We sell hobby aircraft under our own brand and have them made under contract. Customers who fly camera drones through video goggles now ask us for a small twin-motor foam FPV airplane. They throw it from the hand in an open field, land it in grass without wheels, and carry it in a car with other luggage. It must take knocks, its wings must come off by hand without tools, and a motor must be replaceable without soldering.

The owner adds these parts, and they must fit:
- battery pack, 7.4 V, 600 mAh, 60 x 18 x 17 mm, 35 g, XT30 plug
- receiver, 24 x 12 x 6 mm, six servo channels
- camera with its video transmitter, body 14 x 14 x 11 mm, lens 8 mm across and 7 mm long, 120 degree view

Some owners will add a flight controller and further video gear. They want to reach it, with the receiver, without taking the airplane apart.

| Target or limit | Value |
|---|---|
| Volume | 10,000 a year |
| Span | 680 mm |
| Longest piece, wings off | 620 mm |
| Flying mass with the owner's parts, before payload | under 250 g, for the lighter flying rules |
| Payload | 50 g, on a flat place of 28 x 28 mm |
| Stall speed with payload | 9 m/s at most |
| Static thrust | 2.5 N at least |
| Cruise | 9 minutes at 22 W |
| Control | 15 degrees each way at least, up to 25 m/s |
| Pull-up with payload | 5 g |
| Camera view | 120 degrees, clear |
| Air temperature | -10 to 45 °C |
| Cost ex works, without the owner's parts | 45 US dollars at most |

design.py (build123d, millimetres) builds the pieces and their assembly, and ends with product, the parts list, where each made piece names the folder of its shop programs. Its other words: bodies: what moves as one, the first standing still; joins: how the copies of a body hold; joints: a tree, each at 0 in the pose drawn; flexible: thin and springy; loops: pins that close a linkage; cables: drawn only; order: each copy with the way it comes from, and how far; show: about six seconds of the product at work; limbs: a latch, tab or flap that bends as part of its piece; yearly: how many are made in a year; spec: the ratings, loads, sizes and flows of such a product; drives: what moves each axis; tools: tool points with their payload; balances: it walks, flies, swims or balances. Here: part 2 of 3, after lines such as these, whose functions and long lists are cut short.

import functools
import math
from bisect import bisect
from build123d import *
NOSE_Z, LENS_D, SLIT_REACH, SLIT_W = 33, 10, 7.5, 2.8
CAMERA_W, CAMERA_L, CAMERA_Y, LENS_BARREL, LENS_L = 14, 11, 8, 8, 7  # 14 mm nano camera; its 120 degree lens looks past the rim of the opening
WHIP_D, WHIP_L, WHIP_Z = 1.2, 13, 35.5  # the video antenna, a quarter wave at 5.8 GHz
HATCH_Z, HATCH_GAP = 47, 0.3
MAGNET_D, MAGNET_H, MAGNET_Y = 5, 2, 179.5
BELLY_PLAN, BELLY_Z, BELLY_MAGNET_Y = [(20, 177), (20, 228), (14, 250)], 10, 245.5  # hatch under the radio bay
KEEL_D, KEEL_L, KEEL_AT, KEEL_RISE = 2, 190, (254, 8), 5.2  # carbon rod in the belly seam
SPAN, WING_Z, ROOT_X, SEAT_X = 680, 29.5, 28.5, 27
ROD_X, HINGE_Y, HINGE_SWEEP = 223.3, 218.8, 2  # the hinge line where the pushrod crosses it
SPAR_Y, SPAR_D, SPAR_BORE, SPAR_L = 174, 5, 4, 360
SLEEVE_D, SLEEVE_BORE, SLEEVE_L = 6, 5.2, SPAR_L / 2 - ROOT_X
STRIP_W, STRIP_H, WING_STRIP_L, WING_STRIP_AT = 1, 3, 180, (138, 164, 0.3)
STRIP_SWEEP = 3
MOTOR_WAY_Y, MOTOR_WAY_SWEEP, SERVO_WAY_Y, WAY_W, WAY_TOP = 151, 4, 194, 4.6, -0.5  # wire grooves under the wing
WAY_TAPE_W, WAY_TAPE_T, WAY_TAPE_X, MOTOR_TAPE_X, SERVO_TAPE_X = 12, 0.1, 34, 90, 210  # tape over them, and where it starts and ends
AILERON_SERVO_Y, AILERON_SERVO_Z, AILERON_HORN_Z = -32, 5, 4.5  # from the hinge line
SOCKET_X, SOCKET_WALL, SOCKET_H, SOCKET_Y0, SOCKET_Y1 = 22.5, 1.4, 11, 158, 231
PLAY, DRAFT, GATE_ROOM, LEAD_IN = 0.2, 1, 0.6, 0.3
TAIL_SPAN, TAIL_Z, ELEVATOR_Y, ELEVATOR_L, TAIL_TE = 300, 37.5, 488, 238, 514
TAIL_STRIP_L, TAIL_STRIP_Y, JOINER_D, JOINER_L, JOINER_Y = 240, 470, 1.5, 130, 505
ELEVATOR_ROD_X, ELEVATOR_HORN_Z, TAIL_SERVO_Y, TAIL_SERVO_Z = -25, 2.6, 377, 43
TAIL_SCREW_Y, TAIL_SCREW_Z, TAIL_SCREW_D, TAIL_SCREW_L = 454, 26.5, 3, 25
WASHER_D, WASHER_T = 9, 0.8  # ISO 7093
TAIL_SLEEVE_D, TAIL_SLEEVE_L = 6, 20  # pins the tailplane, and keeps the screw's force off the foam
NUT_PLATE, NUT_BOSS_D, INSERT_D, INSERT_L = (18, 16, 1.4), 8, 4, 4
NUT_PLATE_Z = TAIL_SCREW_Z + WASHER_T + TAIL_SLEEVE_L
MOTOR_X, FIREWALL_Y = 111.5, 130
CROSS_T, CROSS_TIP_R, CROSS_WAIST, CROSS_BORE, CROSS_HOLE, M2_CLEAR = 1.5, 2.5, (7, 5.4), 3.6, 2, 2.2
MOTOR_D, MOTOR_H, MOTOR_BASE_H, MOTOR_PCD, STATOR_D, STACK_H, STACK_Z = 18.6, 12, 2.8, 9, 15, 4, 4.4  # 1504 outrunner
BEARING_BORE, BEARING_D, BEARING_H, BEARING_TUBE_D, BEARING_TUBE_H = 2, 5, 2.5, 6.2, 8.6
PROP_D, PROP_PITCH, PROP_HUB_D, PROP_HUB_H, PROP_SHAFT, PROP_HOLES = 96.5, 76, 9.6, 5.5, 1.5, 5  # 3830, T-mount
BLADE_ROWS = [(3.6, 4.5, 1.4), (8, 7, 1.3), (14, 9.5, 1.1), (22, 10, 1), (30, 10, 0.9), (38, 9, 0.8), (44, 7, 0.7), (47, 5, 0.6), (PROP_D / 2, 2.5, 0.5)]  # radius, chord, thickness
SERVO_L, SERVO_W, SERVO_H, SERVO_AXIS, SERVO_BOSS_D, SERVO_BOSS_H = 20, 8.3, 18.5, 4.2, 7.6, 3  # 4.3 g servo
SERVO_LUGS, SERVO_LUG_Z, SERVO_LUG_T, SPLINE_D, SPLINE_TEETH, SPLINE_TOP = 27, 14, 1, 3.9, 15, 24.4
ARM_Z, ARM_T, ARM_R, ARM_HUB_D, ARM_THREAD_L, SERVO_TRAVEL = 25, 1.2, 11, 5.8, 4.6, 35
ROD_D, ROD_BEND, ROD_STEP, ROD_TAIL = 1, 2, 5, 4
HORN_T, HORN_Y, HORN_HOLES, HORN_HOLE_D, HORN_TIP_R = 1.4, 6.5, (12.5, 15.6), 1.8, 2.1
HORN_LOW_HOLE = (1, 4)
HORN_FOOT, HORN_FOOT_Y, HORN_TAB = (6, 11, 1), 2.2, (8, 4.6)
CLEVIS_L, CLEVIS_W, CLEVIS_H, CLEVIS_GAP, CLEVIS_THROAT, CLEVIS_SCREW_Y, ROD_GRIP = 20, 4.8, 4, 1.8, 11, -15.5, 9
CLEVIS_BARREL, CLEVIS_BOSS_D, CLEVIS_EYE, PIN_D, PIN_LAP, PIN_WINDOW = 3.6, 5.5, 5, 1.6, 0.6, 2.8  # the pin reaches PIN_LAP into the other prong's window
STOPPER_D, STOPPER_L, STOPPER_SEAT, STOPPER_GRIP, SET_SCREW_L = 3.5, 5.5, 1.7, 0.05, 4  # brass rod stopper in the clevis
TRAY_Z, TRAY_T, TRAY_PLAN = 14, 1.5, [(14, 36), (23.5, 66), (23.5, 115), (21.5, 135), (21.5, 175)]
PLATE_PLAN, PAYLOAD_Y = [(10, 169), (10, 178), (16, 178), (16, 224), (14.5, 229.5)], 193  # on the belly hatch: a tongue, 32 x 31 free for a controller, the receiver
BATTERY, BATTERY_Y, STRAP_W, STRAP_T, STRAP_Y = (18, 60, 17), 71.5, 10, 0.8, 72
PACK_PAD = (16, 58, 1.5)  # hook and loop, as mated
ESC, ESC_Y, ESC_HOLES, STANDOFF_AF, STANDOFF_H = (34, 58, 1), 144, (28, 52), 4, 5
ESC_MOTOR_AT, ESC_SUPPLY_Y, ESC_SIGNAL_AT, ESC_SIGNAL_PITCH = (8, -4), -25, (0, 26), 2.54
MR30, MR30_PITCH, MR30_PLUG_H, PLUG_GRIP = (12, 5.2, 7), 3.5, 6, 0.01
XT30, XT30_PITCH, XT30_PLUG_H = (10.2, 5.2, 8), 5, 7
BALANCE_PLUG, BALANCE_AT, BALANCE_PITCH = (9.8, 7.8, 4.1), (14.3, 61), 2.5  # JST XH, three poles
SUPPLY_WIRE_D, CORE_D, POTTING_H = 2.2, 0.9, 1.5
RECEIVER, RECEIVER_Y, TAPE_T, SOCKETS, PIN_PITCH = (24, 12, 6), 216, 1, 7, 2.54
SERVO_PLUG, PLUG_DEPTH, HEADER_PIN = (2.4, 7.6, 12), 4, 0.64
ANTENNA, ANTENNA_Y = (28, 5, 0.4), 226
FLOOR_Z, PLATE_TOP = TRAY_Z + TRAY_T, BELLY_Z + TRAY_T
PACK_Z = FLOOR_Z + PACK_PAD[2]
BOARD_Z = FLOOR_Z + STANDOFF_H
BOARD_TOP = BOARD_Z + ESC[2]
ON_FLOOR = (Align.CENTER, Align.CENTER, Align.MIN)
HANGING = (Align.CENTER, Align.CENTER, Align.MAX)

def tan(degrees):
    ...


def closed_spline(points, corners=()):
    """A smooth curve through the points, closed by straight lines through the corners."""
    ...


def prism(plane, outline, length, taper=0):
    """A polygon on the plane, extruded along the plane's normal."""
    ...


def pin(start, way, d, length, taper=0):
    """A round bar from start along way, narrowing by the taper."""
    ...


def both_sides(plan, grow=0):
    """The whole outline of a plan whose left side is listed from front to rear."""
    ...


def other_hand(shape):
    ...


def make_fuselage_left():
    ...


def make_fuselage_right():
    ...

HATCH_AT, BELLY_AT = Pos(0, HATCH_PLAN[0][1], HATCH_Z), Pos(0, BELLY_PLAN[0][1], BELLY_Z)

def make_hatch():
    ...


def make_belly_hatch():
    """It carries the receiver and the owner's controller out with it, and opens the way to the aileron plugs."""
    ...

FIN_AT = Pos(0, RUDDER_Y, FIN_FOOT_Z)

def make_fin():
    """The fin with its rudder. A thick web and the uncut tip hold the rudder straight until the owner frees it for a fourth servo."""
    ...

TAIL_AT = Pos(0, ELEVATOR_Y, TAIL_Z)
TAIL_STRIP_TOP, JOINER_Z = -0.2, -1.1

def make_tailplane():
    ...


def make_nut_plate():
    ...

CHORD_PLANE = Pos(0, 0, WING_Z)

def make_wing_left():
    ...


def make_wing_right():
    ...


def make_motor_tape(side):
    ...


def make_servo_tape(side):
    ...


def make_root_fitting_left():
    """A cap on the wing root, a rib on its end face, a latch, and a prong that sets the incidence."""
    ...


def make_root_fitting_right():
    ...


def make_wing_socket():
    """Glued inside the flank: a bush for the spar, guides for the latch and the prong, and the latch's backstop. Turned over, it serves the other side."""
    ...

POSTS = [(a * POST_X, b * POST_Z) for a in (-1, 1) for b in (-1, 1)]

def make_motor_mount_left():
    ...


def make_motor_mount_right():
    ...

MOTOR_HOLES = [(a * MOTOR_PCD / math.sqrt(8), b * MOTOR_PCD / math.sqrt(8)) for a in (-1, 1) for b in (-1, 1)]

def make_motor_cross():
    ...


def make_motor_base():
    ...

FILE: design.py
def make_motor_stator():  # nine wound teeth
    with BuildPart() as stator:
        with BuildSketch(Plane.XY.offset(STACK_Z)):
            Circle(STATOR_D / 2)
            Circle(STATOR_D / 2 - 0.6, mode=Mode.SUBTRACT)
            with PolarLocations(STATOR_D / 2, 9, 20):
                Rectangle(2, 1, mode=Mode.SUBTRACT)
            with PolarLocations(STATOR_D / 4 + 1.3, 9):
                Rectangle(4.2, 1.3)
            Circle(BEARING_TUBE_D / 2 + 0.8)
            Circle(BEARING_TUBE_D / 2, mode=Mode.SUBTRACT)
        extrude(amount=STACK_H)
        for k in range(9):
            with BuildSketch(Plane.YZ.rotated((0, 0, 40 * k)).offset(BEARING_TUBE_D / 2 + 1)):
                with Locations((0, STACK_Z + STACK_H / 2)):
                    RectangleRounded(2.8, STACK_H + 1.8, 1)
            extrude(amount=2.5)
    return stator.part


def make_motor_bearing():
    with BuildPart() as bearing:
        Cylinder(BEARING_D / 2, BEARING_H, align=ON_FLOOR)
        Hole(BEARING_BORE / 2 + 0.02)
        for z in (0, BEARING_H - 0.15):
            with BuildSketch(Plane.XY.offset(z)):
                Circle(BEARING_D / 2 - 0.4)
                Circle(BEARING_BORE / 2 + 0.4, mode=Mode.SUBTRACT)
            extrude(amount=0.15, mode=Mode.SUBTRACT)
    return bearing.part


def make_motor_bell():
    """The turning part: can, twelve magnets, spoked cover, and the shaft with its clip."""
    skirt, cover = MOTOR_BASE_H + 0.6, MOTOR_H - 2.2
    with BuildPart() as bell:
        with BuildSketch(Plane.XY.offset(skirt)):
            Circle(MOTOR_D / 2)
            Circle(MOTOR_D / 2 - 0.6, mode=Mode.SUBTRACT)
        extrude(amount=cover - skirt)
        with BuildSketch(Plane.XY.offset(STACK_Z - 0.3)):
            with PolarLocations(STATOR_D / 2 + 0.75, 12):
                Rectangle(1.1, 3.2)
        extrude(amount=STACK_H + 0.6)
        with BuildSketch(Plane.XY.offset(cover)):
            Circle(MOTOR_D / 2)
            with PolarLocations(6.2, 6, 30):
                RectangleRounded(3.2, 4.2, 1, mode=Mode.SUBTRACT)
        extrude(amount=1.2)
        chamfer(bell.edges().group_by(Axis.Z)[-1].sort_by(SortBy.LENGTH)[-1], 0.6)
        with Locations((0, 0, MOTOR_H)):
            Cylinder(4, MOTOR_H - cover + 0.4, align=HANGING)
            Cylinder(BEARING_BORE / 2, MOTOR_H - 0.3, align=HANGING)
            Cylinder(BEARING_BORE / 2 + 0.4, MOTOR_H - BEARING_TUBE_H - 0.05, align=HANGING)
            Cylinder(PROP_SHAFT / 2, PROP_HUB_H - 1, align=ON_FLOOR)
            with Locations((-PROP_HOLES / 2, 0), (PROP_HOLES / 2, 0)):
                Cylinder(1, 3, align=HANGING, mode=Mode.SUBTRACT)
        with Locations((0, 0, 1.15)):
            Cylinder(1.7, 0.4, align=HANGING)
    return bell.part


def make_propeller_right():
    """Turns anticlockwise seen from the front; thrust along +Z."""
    sections = []
    for radius, chord, thickness in BLADE_ROWS:
        angle = min(math.atan(PROP_PITCH / (2 * math.pi * radius)), math.radians(40))
        rake = (10 - chord) * -0.4 * (radius > 25)
        camber = [(u, thickness * (1.3 if k < 4 else 0.3) * (1 - 4 * u * u) + (0.12 if k < 4 else -0.12)) for k, u in enumerate((-0.5, -0.2, 0.15, 0.42, 0.5, 0.2, -0.2, -0.5))]
        points = [(radius, (u * chord + rake) * math.cos(angle) - v * math.sin(angle), PROP_HUB_H / 2 + (u * chord + rake) * math.sin(angle) + v * math.cos(angle)) for u, v in camber]
        sections.append(closed_spline(points))
    with BuildPart() as propeller:
        Cylinder(PROP_HUB_D / 2, PROP_HUB_H, align=ON_FLOOR)
        with PolarLocations(0, 2):
            add(Solid.make_loft(sections))
        Hole(PROP_SHAFT / 2 + 0.02)
        with Locations((-PROP_HOLES / 2, 0), (PROP_HOLES / 2, 0)):
            Hole(1.05)
    return propeller.part


def make_propeller_left():
    with BuildPart() as propeller:
        add(other_hand(make_propeller_right()))
    return propeller.part


# ================================================================ servos and linkage
def make_servo_case():
    middle = SERVO_AXIS - SERVO_L / 2
    far = SERVO_AXIS - SERVO_L
    with BuildPart() as case:
        with BuildSketch(Plane.XZ):
            Polygon((far, 0), (SERVO_AXIS, 0), (SERVO_AXIS, SERVO_H), (far + 5, SERVO_H), (far, SERVO_H - 1.5), align=None)
        extrude(amount=SERVO_W / 2, both=True)
        with BuildSketch(Plane.XY.offset(SERVO_LUG_Z)):
            with Locations((middle, 0)):
                RectangleRounded(SERVO_LUGS, SERVO_W, 1)
                with GridLocations(SERVO_LUGS - 3.2, 0, 2, 1):
                    Circle(0.8, mode=Mode.SUBTRACT)
        extrude(amount=SERVO_LUG_T)
        with Locations((0, 0, SERVO_H)):
            Cylinder(SERVO_BOSS_D / 2, SERVO_BOSS_H, align=ON_FLOOR)
            Cylinder(SPLINE_D / 2 + 0.05, SERVO_BOSS_H, align=ON_FLOOR, mode=Mode.SUBTRACT)
    return case.part


def spline_outline(grow=0):
    return [((SPLINE_D / 2 - 0.25 * (k % 2) + grow) * math.cos(k * math.pi / SPLINE_TEETH),
             (SPLINE_D / 2 - 0.25 * (k % 2) + grow) * math.sin(k * math.pi / SPLINE_TEETH)) for k in range(2 * SPLINE_TEETH)]


def make_servo_output():
    with BuildPart() as output:
        with Locations((0, 0, SERVO_H + 0.05)):
            Cylinder(SPLINE_D / 2, SERVO_BOSS_H + 0.2, align=ON_FLOOR)
        with BuildSketch(Plane.XY.offset(SPLINE_TOP)):
            Polygon(*spline_outline(), align=None)
        extrude(amount=-SERVO_BOSS_H)
        with BuildSketch(Plane.XZ):  # lead-in for the arm
            Polygon((SPLINE_D / 2 - 0.4, SPLINE_TOP), (SPLINE_D / 2 + 0.2, SPLINE_TOP - 0.6), (SPLINE_D / 2 + 0.2, SPLINE_TOP), align=None)
        revolve(axis=Axis.Z, mode=Mode.SUBTRACT)
        with Locations((0, 0, SPLINE_TOP)):
            Cylinder(0.8, ARM_THREAD_L, align=HANGING, mode=Mode.SUBTRACT)
    return output.part


def make_servo_arm():
    top = ARM_Z + ARM_T / 2
    with BuildPart() as arm:
        with BuildSketch(Plane.XY.offset(top)):
            Circle(ARM_HUB_D / 2)
        extrude(amount=SERVO_H + SERVO_BOSS_H + 0.4 - top)
        with BuildSketch(Plane.XY.offset(top)):
            Polygon((0, -2.4), (ARM_R, -1.6), (ARM_R, 1.6), (0, 2.4), align=None)
            with Locations((ARM_R, 0)):
                Circle(1.6)
            with Locations(*[(ARM_R - 2.5 * k, 0) for k in range(3)]):
                Circle(ROD_D / 2 + 0.05, mode=Mode.SUBTRACT)
        extrude(amount=-ARM_T)
        with BuildSketch(Plane.XY.offset(SPLINE_TOP)):
            Polygon(*spline_outline(0.01), align=None)
        extrude(amount=-SERVO_BOSS_H, mode=Mode.SUBTRACT)
        Cylinder(0.9, top, align=ON_FLOOR, mode=Mode.SUBTRACT)
    return arm.part


def make_horn():
    """Its holes stand over the origin, and the foot's underside lies on z = 0."""
    width, length, thickness = HORN_FOOT
    with BuildPart() as horn:
        with BuildSketch(Plane.YZ):
            Polygon((-HORN_TIP_R, 0), (HORN_FOOT_Y + length / 2 - 0.5, 0), (HORN_FOOT_Y + length / 2 - 0.5, 4), (HORN_TIP_R - 0.15, HORN_HOLES[1] + 0.8), (-HORN_TIP_R, HORN_HOLES[1]), align=None)
            with Locations((0, HORN_HOLES[1])):
                Circle(HORN_TIP_R)
            with Locations((HORN_FOOT_Y, 0)):
                RectangleRounded(HORN_TAB[0], 2 * HORN_TAB[1], 1)
            with Locations(HORN_LOW_HOLE, *[(0, z) for z in HORN_HOLES]):
                Circle(HORN_HOLE_D / 2, mode=Mode.SUBTRACT)
        extrude(amount=HORN_T / 2, both=True)
        with BuildSketch(Plane.YZ):
            with Locations((HORN_FOOT_Y, thickness / 2)):
                Rectangle(length, thickness)
        extrude(amount=width / 2, both=True, taper=DRAFT * 0.6)
    return horn.part


def clevis_blank():
    """The clevis before its holes: the pin's axis is X, and the rod comes from -Y."""
    fork = CLEVIS_THROAT + 2
    with BuildPart() as clevis:
        with BuildSketch(Plane.YZ):
            Circle(CLEVIS_EYE / 2)
            Rectangle(fork + 1, CLEVIS_H, align=(Align.MAX, Align.CENTER))
        extrude(amount=CLEVIS_W / 2, both=True)
        with BuildSketch(Plane.XZ.offset(fork)):
            Circle(CLEVIS_BARREL / 2)
        extrude(amount=CLEVIS_L - fork)
        with BuildSketch(Plane.YZ.offset(-STOPPER_SEAT - 1)):
            with Locations((CLEVIS_SCREW_Y, 0)):
                Circle(CLEVIS_BOSS_D / 2)
        extrude(amount=STOPPER_L + 1)
        with BuildSketch():
            SlotOverall(2 * CLEVIS_THROAT, CLEVIS_GAP, rotation=90)
            with Locations((0, CLEVIS_EYE / 2)):  # lead-in for the horn
                Trapezoid(CLEVIS_GAP + 2 * LEAD_IN, 0.8, 65, rotation=180, align=(Align.CENTER, Align.MIN))
        extrude(amount=CLEVIS_EYE, both=True, mode=Mode.SUBTRACT)
    return clevis.part


def clevis_pin():
    with BuildPart() as stud:
        with BuildSketch(Plane.YZ.offset(-CLEVIS_GAP / 2)):
            Circle(PIN_D / 2)
        extrude(amount=CLEVIS_GAP + PIN_LAP)
        chamfer(stud.edges().group_by(Axis.X)[-1], LEAD_IN)
    return stud.part


def clevis_holes():
    """The window for the pin's tip, the seat for the stopper and the hole for the rod."""
    return [pin((CLEVIS_GAP / 2, 0, 0), (1, 0, 0), PIN_WINDOW, 6),
            pin((-STOPPER_SEAT, CLEVIS_SCREW_Y, 0), (1, 0, 0), STOPPER_D - STOPPER_GRIP, STOPPER_L + 3),
            pin((0, -CLEVIS_L, 0), (0, 1, 0), ROD_D + 0.35, CLEVIS_L - CLEVIS_THROAT + 1, DRAFT * 0.6)]


def make_clevis():
    """A snap clevis: a fingernail spreads its prongs by 2 mm with 4 N, and the smooth pin slips into the horn or out of it."""
    with BuildPart() as clevis:
        add(clevis_blank())
        add(clevis_holes(), mode=Mode.SUBTRACT)
        add(clevis_pin())
    return clevis.part


def make_rod_stopper():
    """The rod runs along Y through the origin. The set screw clamps it on the brass seat, so no plastic carries the clamping force."""
    with BuildPart() as stopper:
        with Locations((0, 0, -STOPPER_SEAT)):
            Cylinder(STOPPER_D / 2, STOPPER_L, align=ON_FLOOR)
        chamfer(stopper.edges().group_by(Axis.Z)[0], LEAD_IN)
        Cylinder(1, STOPPER_L, align=ON_FLOOR, mode=Mode.SUBTRACT)
        with Locations((0, 0, 0.05)):
            Cylinder(ROD_D / 2 + 0.05, STOPPER_D + 1, rotation=(90, 0, 0), mode=Mode.SUBTRACT)
    return stopper.part


def link(servo_y, servo_z, horn_z):
    """Length and rise of a linkage from the arm's hole to the horn's, both given from the hinge line."""
    run, rise = HORN_Y - servo_y, horn_z - servo_z - ARM_R
    return math.hypot(run, rise), math.degrees(math.atan2(rise, run))


AILERON_LINK = link(AILERON_SERVO_Y, AILERON_SERVO_Z, AILERON_HORN_Z + HORN_HOLES[0])
ELEVATOR_LINK = link(TAIL_SERVO_Y - ELEVATOR_Y, TAIL_SERVO_Z - TAIL_Z, ELEVATOR_HORN_Z + HORN_HOLES[1])


def rod_length(linkage):
    return round(linkage[0] - CLEVIS_L + ROD_GRIP)


def pushrod(length):
    """Its Z bend runs along X through the origin, and its long leg along +Y."""
    with BuildPart() as rod:
        with BuildLine() as path:
            FilletPolyline((-ROD_STEP / 2, -ROD_TAIL), (-ROD_STEP / 2, 0), (ROD_STEP / 2, 0), (ROD_STEP / 2, length), radius=ROD_BEND)
        with BuildSketch(Plane((-ROD_STEP / 2, -ROD_TAIL, 0), z_dir=(0, 1, 0))):
            Circle(ROD_D / 2)
        sweep(path=path.line)
        chamfer(rod.faces().filter_by(Plane.XZ).edges(), LEAD_IN)  # lead-in for arm and stopper
    return rod.part


def make_aileron_rod():
    return pushrod(rod_length(AILERON_LINK))


def make_elevator_rod():
    return pushrod(rod_length(ELEVATOR_LINK))


# ================================================================ equipment
ESC_SCREWS = [(a * ESC_HOLES[0] / 2, b * ESC_HOLES[1] / 2) for a in (-1, 1) for b in (-1, 1)]
STRAP_SLOT_W = 2
STRAP_SLOT_X = (BATTERY[0] + STRAP_SLOT_W) / 2


def tray_outline():
    with BuildSketch() as tray:
        Polygon(*both_sides(TRAY_PLAN), align=None)
        fillet(tray.vertices(), 2)
        with Locations(*[(a * STRAP_SLOT_X, STRAP_Y) for a in (-1, 1)]):
            SlotOverall(STRAP_W + 6, STRAP_SLOT_W, rotation=90, mode=Mode.SUBTRACT)
        for x, y, width, length in ((-15, 94, 8, 22), (15, 94, 8, 22), (0, ESC_Y, 22, 44)):  # windows for cooling air
            with Locations((x, y)):
                RectangleRounded(width, length, 3, mode=Mode.SUBTRACT)
        with Locations(*[(x, ESC_Y + y) for x, y in ESC_SCREWS]):
            Circle(M2_CLEAR / 2 + 0.1, mode=Mode.SUBTRACT)
    return tray.sketch


def make_tray():
    with BuildPart() as tray:
        extrude(tray_outline(), amount=TRAY_T)
    return tray.part


def plate_outline():
    with BuildSketch() as plate:
        Polygon(*both_sides(PLATE_PLAN), align=None)
        fillet(plate.vertices(), 1.5)
    return plate.sketch


def make_radio_plate():
    """Glued on the belly hatch. Its tongue lies on the ledge ahead of the opening."""
    with BuildPart() as plate:
        extrude(plate_outline(), amount=TRAY_T)
    return plate.part


ESC_CORNER, PHASE_HOLE, SUPPLY_HOLE, SIGNAL_HOLE = 2, 1.8, 2.1, 1
PHASE_PINS = [(side * ESC_MOTOR_AT[0] + k * MR30_PITCH, ESC_MOTOR_AT[1]) for side in (1, -1) for k in (-1, 0, 1)]
SUPPLY_PINS = [(side * XT30_PITCH / 2, ESC_SUPPLY_Y) for side in (1, -1)]
SIGNAL_PINS = [(ESC_SIGNAL_AT[0] + (k - 1.5) * ESC_SIGNAL_PITCH, ESC_SIGNAL_AT[1]) for k in range(4)]


def make_esc_board():
    with BuildPart() as board:
        with BuildSketch():
            RectangleRounded(*ESC[:2], ESC_CORNER)
            for places, d in ((ESC_SCREWS, M2_CLEAR), (PHASE_PINS, PHASE_HOLE), (SUPPLY_PINS, SUPPLY_HOLE), (SIGNAL_PINS, SIGNAL_HOLE)):
                with Locations(*places):
                    Circle(d / 2, mode=Mode.SUBTRACT)
        extrude(amount=ESC[2])
    return board.part


def potting(pins, wire_d):
    """A bead of silicone round wires that are soldered into the board, which keeps their bending off the joints."""
    with BuildPart() as bead:
        with BuildSketch():
            SlotCenterToCenter(abs(pins[0][0] - pins[-1][0]), wire_d + 1.8)
            with Locations(*[(x, 0) for x, _ in pins]):
                Circle(wire_d / 2, mode=Mode.SUBTRACT)
        extrude(amount=POTTING_H)
        fillet(bead.faces().sort_by(Axis.Z)[-1].outer_wire().edges(), 0.7)
    return bead.part


def keyed_outline(width, height, grow=0):
    """The outline of an MR30 or XT30 plug: two corners are cut, so that it goes in one way only."""
    x, y = width / 2 + grow, height / 2 + grow
    return [(-x, -y), (x - 1.2, -y), (x, 1.2 - y), (x, y - 1.2), (x - 1.2, y), (-x, y)]


def make_motor_socket():  # MR30
    with BuildPart() as socket:
        add(prism(Plane.XY, keyed_outline(*MR30[:2]), MR30[2]))
        add(prism(Plane.XY.offset(2), keyed_outline(*MR30[:2], -0.7), MR30[2]), mode=Mode.SUBTRACT)
        with GridLocations(MR30_PITCH, 0, 3, 1):
            Cylinder(PHASE_HOLE / 2 - 0.1, ESC[2] + 1, align=HANGING)
    return socket.part


def make_motor_plug():  # MR30
    with BuildPart() as plug:
        add(prism(Plane.XY, keyed_outline(*MR30[:2]), MR30_PLUG_H))
        add(prism(Plane.XY.offset(2.3 - MR30[2]), keyed_outline(*MR30[:2], PLUG_GRIP - 0.7), MR30[2]))
    return plug.part


def make_supply_plug():  # XT30, upright on the ESC
    with BuildPart() as plug:
        add(prism(Plane.XY, keyed_outline(*XT30[:2]), XT30[2]))
        add(prism(Plane.XY.offset(2.7), keyed_outline(*XT30[:2], -0.7), XT30[2]), mode=Mode.SUBTRACT)
        with GridLocations(XT30_PITCH, 0, 2, 1):
            Cylinder(SUPPLY_HOLE / 2 - 0.1, ESC[2] + 1, align=HANGING)
    return plug.part


def make_battery_plug():  # XT30 on the pack's lead
    with BuildPart() as plug:
        add(prism(Plane.XY, keyed_outline(*XT30[:2]), XT30_PLUG_H))
        add(prism(Plane.XY.offset(3 - XT30[2]), keyed_outline(*XT30[:2], PLUG_GRIP - 0.7), XT30[2]))
    return plug.part


def make_balance_plug():  # on the pack's second lead, for the charger
    width, length, height = BALANCE_PLUG
    with BuildPart() as plug:
        Box(width, length, height, align=ON_FLOOR)
        with Locations((0, length / 2, height / 2)):
            with GridLocations(BALANCE_PITCH, 0, 3, 1):
                Box(1, 8, 1, mode=Mode.SUBTRACT)
    return plug.part


def make_battery():
    with BuildPart() as battery:
        Box(*BATTERY, align=ON_FLOOR)
        fillet(battery.edges(), 1.5)
    return battery.part


def make_pack_pad():
    """Hooks on the tray, loops on the pack: 9 cm2 hold some 60 N along the fuselage."""
    with BuildPart() as pad:
        Box(*PACK_PAD, align=ON_FLOOR)
    return pad.part


def make_strap():
    """Round tray and pack."""
    height = PACK_Z + BATTERY[2] - TRAY_Z
    with BuildPart() as strap:
        with BuildSketch(Plane.XZ):
            inside = Rectangle(BATTERY[0], height, align=(Align.CENTER, Align.MIN))
            offset(amount=STRAP_T)
            add(inside, mode=Mode.SUBTRACT)
        extrude(amount=STRAP_W / 2, both=True)
    return strap.part


def make_receiver():
    with BuildPart() as receiver:
        Box(*RECEIVER, align=ON_FLOOR)
        fillet(receiver.edges().filter_by(Axis.Z), 1)
        with Locations((0, 0, RECEIVER[2])):
            Box(SOCKETS * PIN_PITCH + PLAY, SERVO_PLUG[1] + PLAY, PLUG_DEPTH, align=HANGING, mode=Mode.SUBTRACT)
            with GridLocations(PIN_PITCH, PIN_PITCH, SOCKETS, 3):
                Box(HEADER_PIN, HEADER_PIN, PLUG_DEPTH, align=HANGING)
    return receiver.part


def make_receiver_tape():
    with BuildPart() as tape:
        Box(RECEIVER[0] - 4, RECEIVER[1] - 2, TAPE_T, align=ON_FLOOR)
    return tape.part


def make_antenna():
    with BuildPart() as antenna:
        with BuildSketch():
            RectangleRounded(*ANTENNA[:2], 1)
        extrude(amount=ANTENNA[2])
    return antenna.part


def make_camera():
    """Its front face lies on z = 0, and the lens looks along +Z."""
    with BuildPart() as camera:
        with BuildSketch():
            RectangleRounded(CAMERA_W, CAMERA_W, 1.5)
        extrude(amount=-CAMERA_L)
        Cylinder(LENS_BARREL / 2, LENS_L, align=ON_FLOOR)
        with Locations((0, 0, LENS_L)):
            Cone(LENS_BARREL / 4, LENS_BARREL / 2 - 0.8, 0.8, align=HANGING, mode=Mode.SUBTRACT)
    return camera.part


def make_video_antenna():
    """Its socket sits on the camera's back, at y = 0, and the whip stands up into the foam."""
    with BuildPart() as antenna:
        Cylinder(WHIP_D, 3, rotation=(-90, 0, 0), align=ON_FLOOR)
        with Locations((0, 2, 0)):
            Cylinder(WHIP_D / 2, WHIP_L, align=ON_FLOOR)
    return antenna.part


def make_servo_plug():  # three pins at 2.54
    with BuildPart() as plug:
        Box(*SERVO_PLUG, align=ON_FLOOR)
        chamfer(plug.edges().filter_by(Axis.Z).group_by(Axis.X)[-1], 0.6)
        with GridLocations(0, PIN_PITCH, 1, 3):
            Box(HEADER_PIN - 2 * PLUG_GRIP, HEADER_PIN - 2 * PLUG_GRIP, PLUG_DEPTH + 2, align=ON_FLOOR, mode=Mode.SUBTRACT)
    return plug.part


# ================================================================ stock lengths and standard parts
def tube(d, bore, length, lead_in=0):
    with BuildPart() as piece:
        with BuildSketch():
            Circle(d / 2)
            if bore:
                Circle(bore / 2, mode=Mode.SUBTRACT)
        extrude(amount=length)
        if lead_in:
            chamfer(piece.edges().filter_by(GeomType.CIRCLE).group_by(SortBy.RADIUS)[-1], lead_in)
    return piece.part


def strip(length):
    with BuildPart() as piece:
        Box(length, STRIP_W, STRIP_H, align=(Align.MIN, Align.CENTER, Align.MAX))
    return piece.part


def pan_screw(d, length, head_d, head_h, point=0):
    with BuildPart() as screw:
        with BuildSketch(Plane.XZ) as outline:
            tip = [(0, -length), (0.15, -length), (d / 2, point - length)] if point else [(0, -length), (0.38 * d, -length), (d / 2, 0.12 * d - length)]
            Polygon(*tip, (d / 2, 0), (head_d / 2, 0), (head_d / 2, head_h), (0, head_h), align=None)
            fillet(outline.vertices().group_by(Axis.X)[-1].sort_by(Axis.Y)[-1], 0.55 * head_h)
        revolve(axis=Axis.Z)
        with BuildSketch(Plane.XY.offset(head_h)):
            Rectangle(0.55 * head_d, 0.2 * d)
            Rectangle(0.2 * d, 0.55 * head_d)
        extrude(amount=-0.6 * head_h, mode=Mode.SUBTRACT)
    return screw.part


def make_propeller_screw():  # ISO 4762 M2x8
    with BuildPart() as screw:
        Cylinder(1.9, 2, align=ON_FLOOR)
        Cylinder(1, 8, align=HANGING)
        chamfer(screw.edges().group_by(Axis.Z)[0] + screw.edges().group_by(Axis.Z)[-1], 0.2)
        with BuildSketch(Plane.XY.offset(2)):
            RegularPolygon(0.75, 6, major_radius=False)
        extrude(amount=-1.1, mode=Mode.SUBTRACT)
    return screw.part


def make_clamp_screw():  # ISO 4026 M2x4
    with BuildPart() as screw:
        Cylinder(1, SET_SCREW_L, align=HANGING)
        chamfer(screw.edges().group_by(Axis.Z)[0], 0.24)
        with BuildSketch():
            RegularPolygon(0.45, 6, major_radius=False)
        extrude(amount=-1.5, mode=Mode.SUBTRACT)
    return screw.part


def make_standoff():  # hexagon standoff M2 x 5, tapped right through
    with BuildPart() as standoff:
        Cylinder(0.59 * STANDOFF_AF, STANDOFF_H, align=ON_FLOOR)
        chamfer(standoff.edges().filter_by(GeomType.CIRCLE), 0.08 * STANDOFF_AF)
        with BuildSketch():
            RegularPolygon(STANDOFF_AF / 2, 6, major_radius=False, rotation=30)
        extrude(amount=STANDOFF_H, mode=Mode.INTERSECT)
        Hole(1)
    return standoff.part


def make_insert():
    with BuildPart() as insert:
        Cylinder(INSERT_D / 2, INSERT_L, align=HANGING)
        Hole(TAIL_SCREW_D / 2)
    return insert.part


# ================================================================ places
SIDES = (1, -1)  # left, right
ALONG_X, FLIP = Rot(0, 90, 0), Rot(0, 180, 0)


def wing_at(side):
    return Pos(side * ROD_X, HINGE_Y, WING_Z) * Rot(0, 0, -side * HINGE_SWEEP)


def cross_at(side):
    """On the firewall, Z forward."""
    return Pos(side * MOTOR_X, FIREWALL_Y, WING_Z) * Rot(90, 0, 0)


def motor_at(side):
    return cross_at(side) * Pos(0, 0, CROSS_T)


def linkage(hinge, servo_y, servo_z, horn_z, hole, output, leg, far):
    """Places of one servo and its linkage. hinge: on the hinge line, under the rod. output: the way along X that the
    servo's shaft points; leg: the side of the arm that the rod runs on; far: the way along Y that the case's long end points."""
    length, rise = link(servo_y, servo_z, horn_z + HORN_HOLES[hole])
    arm_x = -leg * ROD_STEP / 2
    foot = (arm_x - output * ARM_Z, servo_y, servo_z)
    arm = hinge * Location(Plane(foot, x_dir=(0, 0, 1), z_dir=(output, 0, 0)))
    rod = hinge * Pos(arm_x, servo_y, servo_z + ARM_R) * Rot(rise, 0, 0) * Rot(0, 90 - 90 * leg, 0)
    clevis = rod * Pos(ROD_STEP / 2, length) * Rot(0, 90 + 90 * leg, 0)
    return {"case": hinge * Location(Plane(foot, x_dir=(0, -far, 0), z_dir=(output, 0, 0))), "arm": arm, "rod": rod, "clevis": clevis,
            "arm screw": arm * Pos(0, 0, ARM_Z + ARM_T / 2), "horn": hinge * Pos(0, HORN_Y, horn_z), "hinge": hinge,
            "stopper": clevis * Pos(0, CLEVIS_SCREW_Y) * ALONG_X, "clamp": clevis * Pos(ROD_D / 2 + SET_SCREW_L, CLEVIS_SCREW_Y) * ALONG_X}


LINKAGES = [*(linkage(wing_at(side), AILERON_SERVO_Y, AILERON_SERVO_Z, AILERON_HORN_Z, 0, side, side, 1) for side in SIDES),
            linkage(TAIL_AT * Pos(ELEVATOR_ROD_X, 0), TAIL_SERVO_Y - ELEVATOR_Y, TAIL_SERVO_Z - TAIL_Z, ELEVATOR_HORN_Z, 1, -1, 1, -1)]
RECEIVER_Z = PLATE_TOP + TAPE_T
PLUG_Z = RECEIVER_Z + RECEIVER[2] - PLUG_DEPTH
PLUG_X = [(3 - k) * PIN_PITCH for k in (0, 5, 1, 2, 3, 6)]  # left and right aileron, elevator, left and right throttle, camera
XT30_AT = Pos(0, ESC_Y + ESC_SUPPLY_Y, BOARD_TOP) * Rot(0, 0, 180)  # as on every XT30, the square end is plus and the end with the cut corners minus

if __name__ == "__main__":
    socket, sleeve, wing_strip = make_wing_socket(), tube(SLEEVE_D, SLEEVE_BORE, SLEEVE_L), strip(WING_STRIP_L)
    cross, base, stator, bearing, bell = make_motor_cross(), make_motor_base(), make_motor_stator(), make_motor_bearing(), make_motor_bell()
    motor_screw, cross_screw, propeller_screw = pan_screw(2, 4, 4, 1.6), pan_screw(1.7, 7, 3.2, 1.4, 1.36), make_propeller_screw()
    case, output, arm, arm_screw = make_servo_case(), make_servo_output(), make_servo_arm(), pan_screw(1.6, 5, 3.2, 1.3)
    horn, clevis, stopper, clamp_screw, aileron_rod = make_horn(), make_clevis(), make_rod_stopper(), make_clamp_screw(), make_aileron_rod()
    standoff, board_screw, tray_screw, magnet = make_standoff(), pan_screw(2, 3, 4, 1.6), pan_screw(2, 4, 4, 1.6), tube(MAGNET_D, 0, MAGNET_H)
    motor_socket, motor_plug, servo_plug = make_motor_socket(), make_motor_plug(), make_servo_plug()
    sockets = [Pos(side * ESC_MOTOR_AT[0], ESC_Y + ESC_MOTOR_AT[1], BOARD_TOP) for side in SIDES]
    assembly = Compound(children=[
        make_fuselage_left(),  # Fuselage left-1
        make_fuselage_right(),  # Fuselage right-1
        HATCH_AT * make_hatch(),  # Hatch-1

        BELLY_AT * make_belly_hatch(),  # Belly hatch-1
        Pos(0, 0, BELLY_Z) * make_radio_plate(),  # Radio plate-1
        *[Pos(0, y, z) * magnet for y, seat in ((MAGNET_Y, HATCH_Z), (BELLY_MAGNET_Y, BELLY_Z)) for z in (seat - MAGNET_H, seat)],  # Magnet
        Pos(0, *KEEL_AT) * Rot(KEEL_RISE - 90, 0, 0) * tube(KEEL_D, 0, KEEL_L),  # Keel rod-1
        FIN_AT * make_fin(),  # Fin-1
        TAIL_AT * make_tailplane(),  # Tailplane-1
        Pos(-TAIL_STRIP_L / 2, TAIL_STRIP_Y, TAIL_Z + TAIL_STRIP_TOP) * strip(TAIL_STRIP_L),  # Tail stiffener-1
        Pos(-JOINER_L / 2, JOINER_Y, TAIL_Z + JOINER_Z) * ALONG_X * tube(JOINER_D, 0, JOINER_L),  # Elevator joiner-1
        Pos(0, TAIL_SCREW_Y, NUT_PLATE_Z) * make_nut_plate(),  # Nut plate-1
        Pos(0, TAIL_SCREW_Y, NUT_PLATE_Z + 1 + INSERT_L) * make_insert(),  # Insert-1
        Pos(0, TAIL_SCREW_Y, TAIL_SCREW_Z) * tube(WASHER_D, TAIL_SCREW_D + 0.2, WASHER_T),  # Tail washer-1
        Pos(0, TAIL_SCREW_Y, TAIL_SCREW_Z + WASHER_T) * tube(TAIL_SLEEVE_D, TAIL_SCREW_D + 0.2, TAIL_SLEEVE_L, 0.2),  # Tail sleeve-1
        Pos(0, TAIL_SCREW_Y, TAIL_SCREW_Z) * FLIP * pan_screw(TAIL_SCREW_D, TAIL_SCREW_L, 5.6, 2.4),  # Tail screw-1
        wing_at(1) * make_wing_left(),  # Wing left-1
        wing_at(-1) * make_wing_right(),  # Wing right-1
        Pos(SEAT_X, SPAR_Y, WING_Z) * make_root_fitting_left(),  # Root fitting left-1
        Pos(-SEAT_X, SPAR_Y, WING_Z) * make_root_fitting_right(),  # Root fitting right-1
        *[Pos(side * SOCKET_X, SPAR_Y, WING_Z) * Rot(0, 90 - 90 * side, 0) * socket for side in SIDES],  # Wing socket
        Pos(-SPAR_L / 2, SPAR_Y, WING_Z) * ALONG_X * tube(SPAR_D, SPAR_BORE, SPAR_L, LEAD_IN),  # Spar-1
        *[Pos(side * ROOT_X, SPAR_Y, WING_Z) * Rot(0, 90 * side, 0) * sleeve for side in SIDES],  # Spar sleeve
        *[Pos(side * WING_STRIP_AT[0], WING_STRIP_AT[1], WING_Z + WING_STRIP_AT[2]) * Rot(0, 0, 90 - side * (90 - STRIP_SWEEP)) * wing_strip for side in SIDES],  # Wing stiffener
        CHORD_PLANE * make_motor_tape(1),  # Motor tape left-1
        CHORD_PLANE * make_motor_tape(-1),  # Motor tape right-1
        CHORD_PLANE * make_servo_tape(1),  # Servo tape left-1
        CHORD_PLANE * make_servo_tape(-1),  # Servo tape right-1
        Pos(MOTOR_X, FIREWALL_Y, WING_Z) * make_motor_mount_left(),  # Motor mount left-1
        Pos(-MOTOR_X, FIREWALL_Y, WING_Z) * make_motor_mount_right(),  # Motor mount right-1
        *[cross_at(side) * cross for side in SIDES],  # Motor cross
        *[motor_at(side) * Pos(x, y) * cross_screw for side in SIDES for x, y in POSTS],  # Cross screw
        *[cross_at(side) * Pos(x, y) * FLIP * motor_screw for side in SIDES for x, y in MOTOR_HOLES],  # Motor screw
        *[motor_at(side) * base for side in SIDES],  # Motor base
        *[motor_at(side) * stator for side in SIDES],  # Motor stator
        *[motor_at(side) * Pos(0, 0, z) * bearing for side in SIDES for z in (1.2, BEARING_TUBE_H - BEARING_H)],  # Motor bearing
        *[motor_at(side) * bell for side in SIDES],  # Motor bell
        motor_at(1) * Pos(0, 0, MOTOR_H) * make_propeller_left(),  # Propeller left-1
        motor_at(-1) * Pos(0, 0, MOTOR_H) * make_propeller_right(),  # Propeller right-1
        *[motor_at(side) * Pos(a * PROP_HOLES / 2, 0, MOTOR_H + PROP_HUB_H) * propeller_screw for side in SIDES for a in SIDES],  # Propeller screw
        *[at["case"] * case for at in LINKAGES],  # Servo case
        *[at["arm"] * output for at in LINKAGES],  # Servo output
        *[at["arm"] * arm for at in LINKAGES],  # Servo arm
        *[at["arm screw"] * arm_screw for at in LINKAGES],  # Arm screw
        *[at["rod"] * aileron_rod for at in LINKAGES[:2]],  # Aileron rod
        LINKAGES[2]["rod"] * make_elevator_rod(),  # Elevator rod-1
        *[at["clevis"] * clevis for at in LINKAGES],  # Clevis
        *[at["stopper"] * stopper for at in LINKAGES],  # Rod stopper
        *[at["clamp"] * clamp_screw for at in LINKAGES],  # Clamp screw
        *[at["horn"] * horn for at in LINKAGES],  # Horn
        Pos(0, 0, TRAY_Z) * make_tray(),  # Tray-1
        Pos(0, ESC_Y, BOARD_Z) * make_esc_board(),  # ESC board-1
        *[Pos(x, ESC_Y + y, FLOOR_Z) * standoff for x, y in ESC_SCREWS],  # Standoff
        *[Pos(x, ESC_Y + y, BOARD_TOP) * board_screw for x, y in ESC_SCREWS],  # Board screw
        *[Pos(x, ESC_Y + y, TRAY_Z) * FLIP * tray_screw for x, y in ESC_SCREWS],  # Tray screw
        Pos(0, ESC_Y + ESC_SIGNAL_AT[1], BOARD_TOP) * potting(SIGNAL_PINS, CORE_D),  # Signal potting-1
        *[at * motor_socket for at in sockets],  # Motor socket
        *[at * Pos(0, 0, MR30[2]) * motor_plug for at in sockets],  # Motor plug
        Pos(0, RECEIVER_Y, PLATE_TOP) * make_receiver_tape(),  # Receiver tape-1
        Pos(0, RECEIVER_Y, RECEIVER_Z) * make_receiver(),  # Receiver-1
        Pos(0, ANTENNA_Y, PLATE_TOP) * make_antenna(),  # Antenna-1
        *[Pos(x, RECEIVER_Y, PLUG_Z) * servo_plug for x in PLUG_X],  # Servo plug
        Pos(0, CAMERA_Y, NOSE_Z) * Rot(90, 0, 0) * make_camera(),  # Camera-1
        Pos(0, CAMERA_Y + CAMERA_L, WHIP_Z) * make_video_antenna(),  # Video antenna-1
        Pos(0, BATTERY_Y, FLOOR_Z) * make_pack_pad(),  # Battery pad-1
        Pos(0, BATTERY_Y, PACK_Z) * make_battery(),  # Battery-1
        Pos(0, STRAP_Y, TRAY_Z) * make_strap(),  # Battery strap-1
        XT30_AT * Pos(0, 0, XT30[2]) * make_battery_plug(),  # Battery plug-1
        Pos(*BALANCE_AT, FLOOR_Z) * make_balance_plug(),  # Balance plug-1
        XT30_AT * make_supply_plug(),  # Supply plug-1
    ])


# ================================================================ product
def copies(name, *numbers):
    return [f"{name}-{n}" for n in numbers]


def point(at, *local):
    return [round(v, 3) for v in (at * Pos(*local)).position]


def heading(at, *local):
    return [round(v, 5) for v in (at * Pos(*local)).position - at.position]


def foam(folder):
    return {"folder": folder, "material": "foam", "finish": "white foam"}  # expanded polypropylene of FOAM_DENSITY, far lighter than common foam


def moulded(folder, material, colour):
    return {"folder": folder, "material": material, "finish": f"{colour} plastic"}


def bought(name, material, finish, grams, *threads):
    return {"bought": name, "material": material, "finish": finish, "grams": grams, **({"threads": list(threads)} if threads else {})}


def carbon(name, grams):
    return bought(f"pultruded carbon fibre {name}", "carbon fibre", "black plastic", grams)


def tapped(d, pitch, start, end):
    return {"male": False, "d": d, "pitch": pitch, "from": list(start), "to": list(end)}


def put(names, way=None, travel=30, **more):
    return {"put": names if isinstance(names, list) else [names], **({"from": list(way), "travel": travel} if way else {}), **more}


def group(name, *steps):
    return {"group": name, "steps": list(steps)}


def wire(d, colour, *points):
    return {"d": d, "finish": f"{colour} plastic", "through": [["airframe", [round(v, 2) for v in at], list(way)] for at, way in points]}


MOTOR = "brushless outrunner motor 1504, 3800 KV, 2S, 10 A, shaft 1.5"
SERVO = "hobby servo micro 4.3 g with potentiometer, plastic gears, 5 V, 0.06 N m"
HANDS = ("left", "right")
SURFACES = ("left aileron", "right aileron", "elevator")
RODS = ("Aileron rod-1", "Aileron rod-2", "Elevator rod-1")
PANELS = ("Wing left-1", "Wing right-1", "Tailplane-1")
UP, DOWN, FORE, AFT, LEFT, RIGHT = (0, 0, 1), (0, 0, -1), (0, -1, 0), (0, 1, 0), (1, 0, 0), (-1, 0, 0)


def link_group(k):
    """The stopper is pressed into the clevis, with its hole in line."""
    at, n = LINKAGES[k], k + 1
    side = heading(at["clamp"], 0, 0, 1)
    return group(f"{SURFACES[k]} clevis", put(f"Clevis-{n}"), put(f"Rod stopper-{n}", side, 8))


def link_steps(k):
    """The clevis is snapped on the horn. The rod is hooked into the arm and slid into the clevis, and clamped there with servo and surface at neutral."""
    at, n = LINKAGES[k], k + 1
    return [put(f"@{SURFACES[k]} clevis", heading(at["clevis"], 0, -1, 0), 8), put(RODS[k], in_place="threaded"),  # the Z bend is turned through the arm's hole
            put(f"Clamp screw-{n}", heading(at["clamp"], 0, 0, 1), 8)]


def servo_group(k):
    """The servo is centred on a tester, and its arm goes on upright."""
    n, shaft = k + 1, heading(LINKAGES[k]["arm"], 0, 0, 1)
    return group(f"{SURFACES[k]} servo", put([f"Servo case-{n}", f"Servo output-{n}"]), put(f"Servo arm-{n}", shaft, 10), put(f"Arm screw-{n}", shaft, 10))


def elevator_link_steps():
    """The hump leaves no room to turn the Z bend into a fitted arm, so the rod is hooked into the loose arm.
    Its end is slid into the clevis, the arm is swung upright onto the centred servo, and the rod is clamped at neutral."""
    at, swing = LINKAGES[2], -1.5
    outward = [heading(Rot(0, 0, swing) * at["clevis"], 0, -ROD_GRIP - 3, 0), [-20, 0, 0]]
    return [put("@elevator clevis", heading(at["clevis"], 0, -1, 0), 8),
            group("elevator pushrod", put("Servo arm-3"), put(RODS[2], in_place="threaded")),  # the Z bend is turned through the arm's hole
            put("@elevator pushrod", path=outward, turn={"at": point(at["stopper"], 0, 0, 0), "axis": list(UP), "angle": swing}),
            put("Arm screw-3", RIGHT, 10), put("Clamp screw-3", heading(at["clamp"], 0, 0, 1), 8)]


def wing_steps(k):
    n, hand, side, four = k + 1, HANDS[k], SIDES[k], range(4 * k + 1, 4 * k + 5)
    motor = [f"Motor base-{n}", f"Motor stator-{n}", *copies("Motor bearing", 2 * n - 1, 2 * n), f"Motor bell-{n}"]
    return [
        group(f"{hand} motor", put(motor), put(f"Motor cross-{n}", AFT, 10), put(copies("Motor screw", *four), AFT, 10)),
        servo_group(k), link_group(k),
        group(f"{hand} wing", put(PANELS[k]), put(f"Root fitting {hand}-1", UP), put([f"Spar sleeve-{n}", f"Wing stiffener-{n}"], DOWN, 15),
              put(f"Motor mount {hand}-1", FORE, 45), put(f"Horn-{n}", UP), put(f"@{SURFACES[k]} servo", UP), *link_steps(k),
              put(f"@{hand} motor", FORE, 15), put(copies("Cross screw", *four), FORE, 25),
              put([f"Motor tape {hand}-1", f"Servo tape {hand}-1"], DOWN, 15)),
        put(f"@{hand} wing", (side, 0, 0), SPAR_L / 2)]


def motor_wires(side):
    """Three phases from the stator to the ESC. The motor comes with its plug on: that goes through the nacelle before the cross is screwed on,
    and the wires are laid into the open groove. In the bay they keep to the wall, clear of the finger at the latch."""
    wires, z, inboard = [], WING_Z + WAY_TOP - 1.1, (-side, -tan(MOTOR_WAY_SWEEP), 0)
    for k, colour in zip((-1, 0, 1), ("black", "red", "yellow")):
        x, plug_x = side * (MOTOR_X + 1.4 * k), side * (ESC_MOTOR_AT[0] - MR30_PITCH * k)
        groove = lambda span: (side * span, MOTOR_WAY_Y + (span - ROOT_X + 2) * tan(MOTOR_WAY_SWEEP) + 1.4 * k, z)
        plug_y = ESC_Y + ESC_MOTOR_AT[1]
        wires.append(wire(1.3, colour, ((x, FIREWALL_Y - CROSS_T - MOTOR_BASE_H, WING_Z - 7.2), AFT), ((x, FIREWALL_Y + 6, WING_Z - 7.2), AFT),
                          ((x, FIREWALL_Y + 19, z - 0.4), AFT), (groove(MOTOR_X - 8), inboard), (groove(65), inboard), (groove(ROOT_X), inboard),
                          ((side * (18.5 - 1.4 * k), plug_y + 1, WING_Z + 1), (0, -1, 0.3)), ((side * (13.5 - 2.4 * k), plug_y - 12 - k, BOARD_TOP + 17), (-side, 0, 0.6)),
                          ((plug_x, plug_y - 5.5, BOARD_TOP + 20.5), AFT), ((plug_x, plug_y, BOARD_TOP + MR30[2] + MR30_PLUG_H), DOWN)))
    return wires


PLUG_TOP, PACK_TOP, XT30_TOP = PLUG_Z + SERVO_PLUG[2], PACK_Z + BATTERY[2], BOARD_TOP + XT30[2] + XT30_PLUG_H
PACK_FRONT, PACK_TILT = BATTERY_Y - BATTERY[1] / 2, 14  # the pack goes in nose first
SERVO_CORES = ((-1, "orange"), (0, "red"), (1, "brown"))  # signal, 5 V, ground


def into_plug(k, n):
    """The last bend of core n, which comes from the rear, down into plug k."""
    y = RECEIVER_Y + n * PIN_PITCH
    return ((PLUG_X[k], y + 4, PLUG_TOP + 6 - 1.2 * n), FORE), ((PLUG_X[k], y, PLUG_TOP), DOWN)


def slack_loop(k, n):
    """A lead from ahead runs past the receiver and back, so that the belly hatch can be lowered by 60 mm."""
    return ((PLUG_X[k], RECEIVER_Y + 4, PLUG_TOP + 17 + 1.2 * n), AFT), ((PLUG_X[k], RECEIVER_Y + 26 + 1.2 * n, PLUG_TOP + 11.5), DOWN), *into_plug(k, n)


def aileron_lead(k):
    """Three cores side by side, from the servo's underside through the groove and the root to the receiver."""
    side, z, inboard = SIDES[k], WING_Z + WAY_TOP - 1.3, (-SIDES[k], 0, 0)
    x, floor = LINKAGES[k]["case"].position.X, WING_Z + AILERON_SERVO_Z - SERVO_W / 2
    return [wire(CORE_D, colour, ((x + side * 3, SERVO_WAY_Y + n, floor), (-side, 0, -0.6)), ((x - side * 8, SERVO_WAY_Y + n, z), inboard),
                 ((side * 110, SERVO_WAY_Y + n, z), inboard), ((side * (SOCKET_X - 4), SERVO_WAY_Y + n, z), inboard),
                 ((side * (11 + n), SERVO_WAY_Y + 10, WING_Z + 6 + n), (-0.3 * side, 1, 0.7)), *slack_loop(k, n)) for n, colour in SERVO_CORES]


# Rails: 7.4 V from the 2S pack to the XT30 on the ESC, 11 A at full throttle and 22 A at most. There it parts: a 40 A fuse feeds the two bridges, and a 3 A fuse of its own
# the converter, which gives the receiver 5 V, 2 A, so that the controls outlive a fault in a motor; 3.3 V on the ESC for its controllers.
# Left and right motor: one three-phase bridge each on the ESC, 10 A, three thin-walled 22 AWG wires and an MR30 plug; they are commutated by their back voltage and have no brake.
# Aileron servos (channels 1 and 6) and elevator servo (channel 2): 5 V, 0.4 A stalled, one three-core lead each from the receiver; each reads its own potentiometer.
# Throttles: channels 3 and 4 to the ESC's two controllers; the plug in channel 3 also brings the 5 V. Channel 5 is free for a rudder servo.
# Camera and video transmitter: 5 V, 0.25 A, one two-core lead from the receiver's seventh socket.
# Stop: the transmitter's throttle cut, the receiver's failsafe and the ESC's low-voltage cut; the XT30 plug is the switch, and stands free under the hatch.
# Start: the ESC keeps both motors off until it has read zero throttle and the pilot has released the throttle cut.
# The pack has no board of its own: the fuses guard it against a short, the motors stop at 6.4 V and the converter at 5.6 V; a balancing charger takes its three-core lead when it is out.
CABLES = [
    *motor_wires(1), *motor_wires(-1), *aileron_lead(0), *aileron_lead(1),
    *[wire(CORE_D, colour, ((LINKAGES[2]["case"].position.X + 0.6, TAIL_SERVO_Y - 12, TAIL_SERVO_Z - n), FORE), ((0, 340, TAIL_SERVO_Z - n), FORE),
           ((0, 260, TAIL_SERVO_Z - n), FORE), ((PLUG_X[2], 249, 52 - n), FORE), ((PLUG_X[2], 243 + n, 45), (0, 0.3, -1)), ((PLUG_X[2], 247 + n, 34), (0, 0, -1)),
           *into_plug(2, n)) for n, colour in SERVO_CORES],
    *[wire(CORE_D, colour, ((x, ESC_Y + y, BOARD_TOP), UP), ((x, ESC_Y + y, BOARD_TOP + POTTING_H), UP), ((x, ESC_Y + y + 3, BOARD_TOP + POTTING_H + 3), AFT),
           ((x, SPAR_Y + 4, BOARD_TOP + POTTING_H + 3), AFT), *slack_loop(plug, core))
      for (x, y), colour, plug, core in zip(SIGNAL_PINS, ("yellow", "black", "red", "white"), (4, 3, 3, 3), (-1, 1, 0, -1))],
    *[wire(SUPPLY_WIRE_D, colour, ((x, PACK_FRONT + 3, PACK_TOP + 0.6), (0, 1, 0.2)), ((x + 9, STRAP_Y + 4, PACK_TOP + 5), AFT),
           ((x, ESC_Y + y - 8, XT30_TOP + 7.5), AFT), ((x, ESC_Y + y, XT30_TOP), DOWN))
      for (x, y), colour in zip(SUPPLY_PINS, ("red", "black"))],
    *[wire(CORE_D, colour, ((BATTERY[0] / 2, PACK_FRONT + 3, PACK_Z + 8 + n), LEFT), ((13.5, PACK_FRONT + 7.5, PACK_Z + 7 + n), AFT),
           ((BALANCE_AT[0] + n * BALANCE_PITCH, BALANCE_AT[1] - BALANCE_PLUG[1] / 2, FLOOR_Z + BALANCE_PLUG[2] / 2), AFT))
      for n, colour in zip((-1, 0, 1), ("black", "blue", "red"))],
    *[wire(CORE_D, colour, ((-5, CAMERA_Y + CAMERA_L, NOSE_Z + n), AFT), ((-12, 34, 30 + n), (-0.4, 1, 0)), ((-15, 55, 28 + n), AFT), ((-19, 110, 26 + n), AFT),
           ((-18.5, 145, 23 + n), AFT), ((-18.5, SPAR_Y, 22 + n), AFT), ((-13, 190, 33 + n), (0.3, 1, 0.5)), *slack_loop(5, n)) for n, colour in SERVO_CORES[1:]],
    wire(0.8, "grey", ((-9, RECEIVER_Y + RECEIVER[1] / 2, RECEIVER_Z + 3), AFT), ((0, ANTENNA_Y, PLATE_TOP + ANTENNA[2] + 0.4), LEFT)),  # coaxial
]

product = {
    "name": "Twin-motor foam FPV airplane, fixed wing, 680 mm span",
    "yearly": 10000,
    "pieces": {
        "Fuselage left": foam("fuselage_left"), "Fuselage right": foam("fuselage_right"), "Hatch": foam("hatch"), "Belly hatch": foam("belly_hatch"),
        "Wing left": foam("wing_left"), "Wing right": foam("wing_right"), "Tailplane": foam("tailplane"), "Fin": foam("fin"),
        "Motor mount left": moulded("motor_mount_left", "PC", "black"), "Motor mount right": moulded("motor_mount_right", "PC", "black"),
        "Root fitting left": moulded("root_fitting_left", "PC", "black"), "Root fitting right": moulded("root_fitting_right", "PC", "black"),
        "Wing socket": moulded("wing_socket", "PC", "black"), "Nut plate": moulded("nut_plate", "PC", "black"),
        "Horn": moulded("horn", "PA6", "white"),
        "Clevis": {**moulded("clevis", "PA6", "white"), "flexible": True},
        "Aileron rod": {"folder": "aileron_rod", "material": "stainless spring steel 301", "finish": "stainless steel"},
        "Elevator rod": {"folder": "elevator_rod", "material": "stainless spring steel 301", "finish": "stainless steel"},
        "Motor cross": {"folder": "motor_cross", "material": "aluminium 5052-H32", "finish": "black anodised"},
        "Tray": {"folder": "tray", "material": "plywood", "finish": "plywood"},
        "Radio plate": {"folder": "radio_plate", "material": "plywood", "finish": "plywood"},
        "ESC board": {"folder": "esc_board", "material": "FR4", "finish": "green"},
        "Motor base": bought(MOTOR, "aluminium 7075", "black anodised", 1.1, *[tapped(2, 0.4, (x, y, 0), (x, y, MOTOR_BASE_H)) for x, y in MOTOR_HOLES]),
        "Motor stator": bought(MOTOR, "copper on silicon steel", "copper", 3.8),
        "Motor bearing": bought(MOTOR, "bearing steel 100Cr6", "steel", 0.2),
        "Motor bell": bought(MOTOR, "aluminium and steel", "black anodised", 3.7, *[tapped(2, 0.4, (a * PROP_HOLES / 2, 0, MOTOR_H), (a * PROP_HOLES / 2, 0, MOTOR_H - 2.6)) for a in SIDES]),
        "Propeller left": bought("propeller 3830, 3.8 x 3 inch, two blades, clockwise, T-mount", "PC", "#3a3a3c plastic", 1.2),
        "Propeller right": bought("propeller 3830, 3.8 x 3 inch, two blades, anticlockwise, T-mount", "PC", "#3a3a3c plastic", 1.2),
        "Servo case": bought(SERVO, "ABS", "black plastic", 4.1),
        "Servo output": bought(SERVO, "acetal (POM)", "white plastic", 0.1, tapped(1.6, 0.35, (0, 0, SPLINE_TOP), (0, 0, SPLINE_TOP - ARM_THREAD_L))),
        "Servo arm": bought("single servo arm, 15-tooth spline 3.9", "acetal (POM)", "white plastic", 0.1),
        "Spar": carbon(f"tube {SPAR_D} x {SPAR_BORE} x {SPAR_L}", 3.9), "Spar sleeve": carbon(f"tube {SLEEVE_D} x {SLEEVE_BORE} x {SLEEVE_L}", 1.7),
        "Wing stiffener": carbon(f"strip {STRIP_H} x {STRIP_W} x {WING_STRIP_L}", 0.8), "Tail stiffener": carbon(f"strip {STRIP_H} x {STRIP_W} x {TAIL_STRIP_L}", 1.1),
        "Elevator joiner": carbon(f"rod {JOINER_D} x {JOINER_L}", 0.4), "Keel rod": carbon(f"rod {KEEL_D} x {KEEL_L}", 1),
        "Battery": bought("lithium polymer battery pack 2S, 7.4 V, 0.6 Ah, 95C", "lithium polymer", "#3c3f46 plastic", 35),
        "Battery strap": {**bought("hook-and-loop strap 10 x 130", "fabric", "black fabric", 0.5), "flexible": True},
        "Battery pad": bought("self-adhesive hook-and-loop tape 16 x 58, both sides", "fabric", "black fabric", 0.6),
        "Battery plug": bought("XT30 connector, female, 30 A", "PA6", "yellow plastic", 0.9),
        "Supply plug": bought("XT30 board connector, upright, male, 30 A", "PA6", "yellow plastic", 0.8),
        "Motor socket": bought("MR30 board connector, three poles, 15 A", "PA6", "yellow plastic", 0.9),
        "Motor plug": bought("MR30 cable connector, three poles, 15 A", "PA6", "yellow plastic", 1),
        "Receiver": bought("radio receiver 2.4 GHz, six servo channels, 5 V", "ABS", "black plastic", 2.5),
        "Antenna": bought("self-adhesive flex antenna 2.4 GHz, 28 x 5", "copper on polyimide", "black plastic", 0.15),
        "Camera": bought("FPV camera 14 x 14 with video transmitter 5.8 GHz, 25 mW, 5 V", "ABS", "black plastic", 3.5),
        "Video antenna": bought("whip antenna 5.8 GHz, quarter wave, 13 long, with U.FL plug", "copper", "black plastic", 0.15),
        "Receiver tape": bought("double-sided foam tape 20 x 10 x 1", "foam", "grey foam", 0.05),
        "Servo plug": bought("servo connector, three pins at 2.54, keyed", "PA6", "black plastic", 0.25),
        "Balance plug": bought("JST XH cable connector, three poles at 2.5", "PA6", "white plastic", 0.2),
        **{f"{lead} tape {hand}": {**bought(f"self-adhesive polyester filament tape {WAY_TAPE_W} x {end - WAY_TAPE_X}", "PET", "white plastic", grams), "flexible": True}
           for lead, end, grams in (("Motor", MOTOR_TAPE_X, 0.06), ("Servo", SERVO_TAPE_X, 0.19)) for hand in HANDS},
        "Signal potting": bought("neutral-cure silicone sealant", "silicone", "white silicone", 0.1),
        "Standoff": bought("hexagon standoff M2 x 5, female-female, 4 across flats, brass", "brass", "brass", 0.49, tapped(2, 0.4, (0, 0, 0), (0, 0, STANDOFF_H))),
        "Tail sleeve": bought("round spacer M3 x 20, bore 3.2, outside 6, nylon", "PA6", "white plastic", 0.46),
        "Rod stopper": bought(f"pushrod linkage stopper for 1 mm wire, {STOPPER_D} x {STOPPER_L}, tapped M2, brass", "brass", "brass", 0.33, tapped(2, 0.4, (0, 0, STOPPER_L - STOPPER_SEAT), (0, 0, 0))),
        "Tail washer": bought("large or penny washer ISO7093 M3, 9 x 0.8, nylon", "PA6", "white plastic", 0.05),
        "Tail screw": bought("pan head screw M3 x 25, cross recess, nylon", "PA6", "white plastic", 0.26,  # light, for the balance; its thread grips by itself
                             {**tapped(TAIL_SCREW_D, 0.5, (0, 0, 0), (0, 0, -TAIL_SCREW_L)), "male": True}),
        "Magnet": {"bought": "MAGNET 5x2"}, "Insert": {"bought": "INSERT M3x4"}, "Motor screw": {"bought": "ISO7045 M2x4"}, "Tray screw": {"bought": "ISO7045 M2x4"},
        "Cross screw": {"bought": "TAPPING 1.7x7"}, "Arm screw": {"bought": "ISO7045 M1.6x5"}, "Clamp screw": {"bought": "ISO4026 M2x4"},
        # these two are bought with a nylon locking patch, since liquid locker cracks polycarbonate and they are undone often
        "Propeller screw": {"bought": "ISO4762 M2x8", "finish": "blackened steel"}, "Board screw": {"bought": "ISO7045 M2x3"},
    },
    "bodies": {
        "airframe": ["Fuselage right-1"],
        **{f"{hand} rotor": [f"Motor bell-{n}", f"Propeller {hand}-1", *copies("Propeller screw", 2 * n - 1, 2 * n)] for n, hand in enumerate(HANDS, 1)},
        **{f"{name} arm": [f"Servo output-{n}", f"Servo arm-{n}", f"Arm screw-{n}"] for n, name in enumerate(SURFACES, 1)},
        **{f"{name} rod": [RODS[n - 1], f"Clevis-{n}", f"Rod stopper-{n}", f"Clamp screw-{n}"] for n, name in enumerate(SURFACES, 1)},
    },
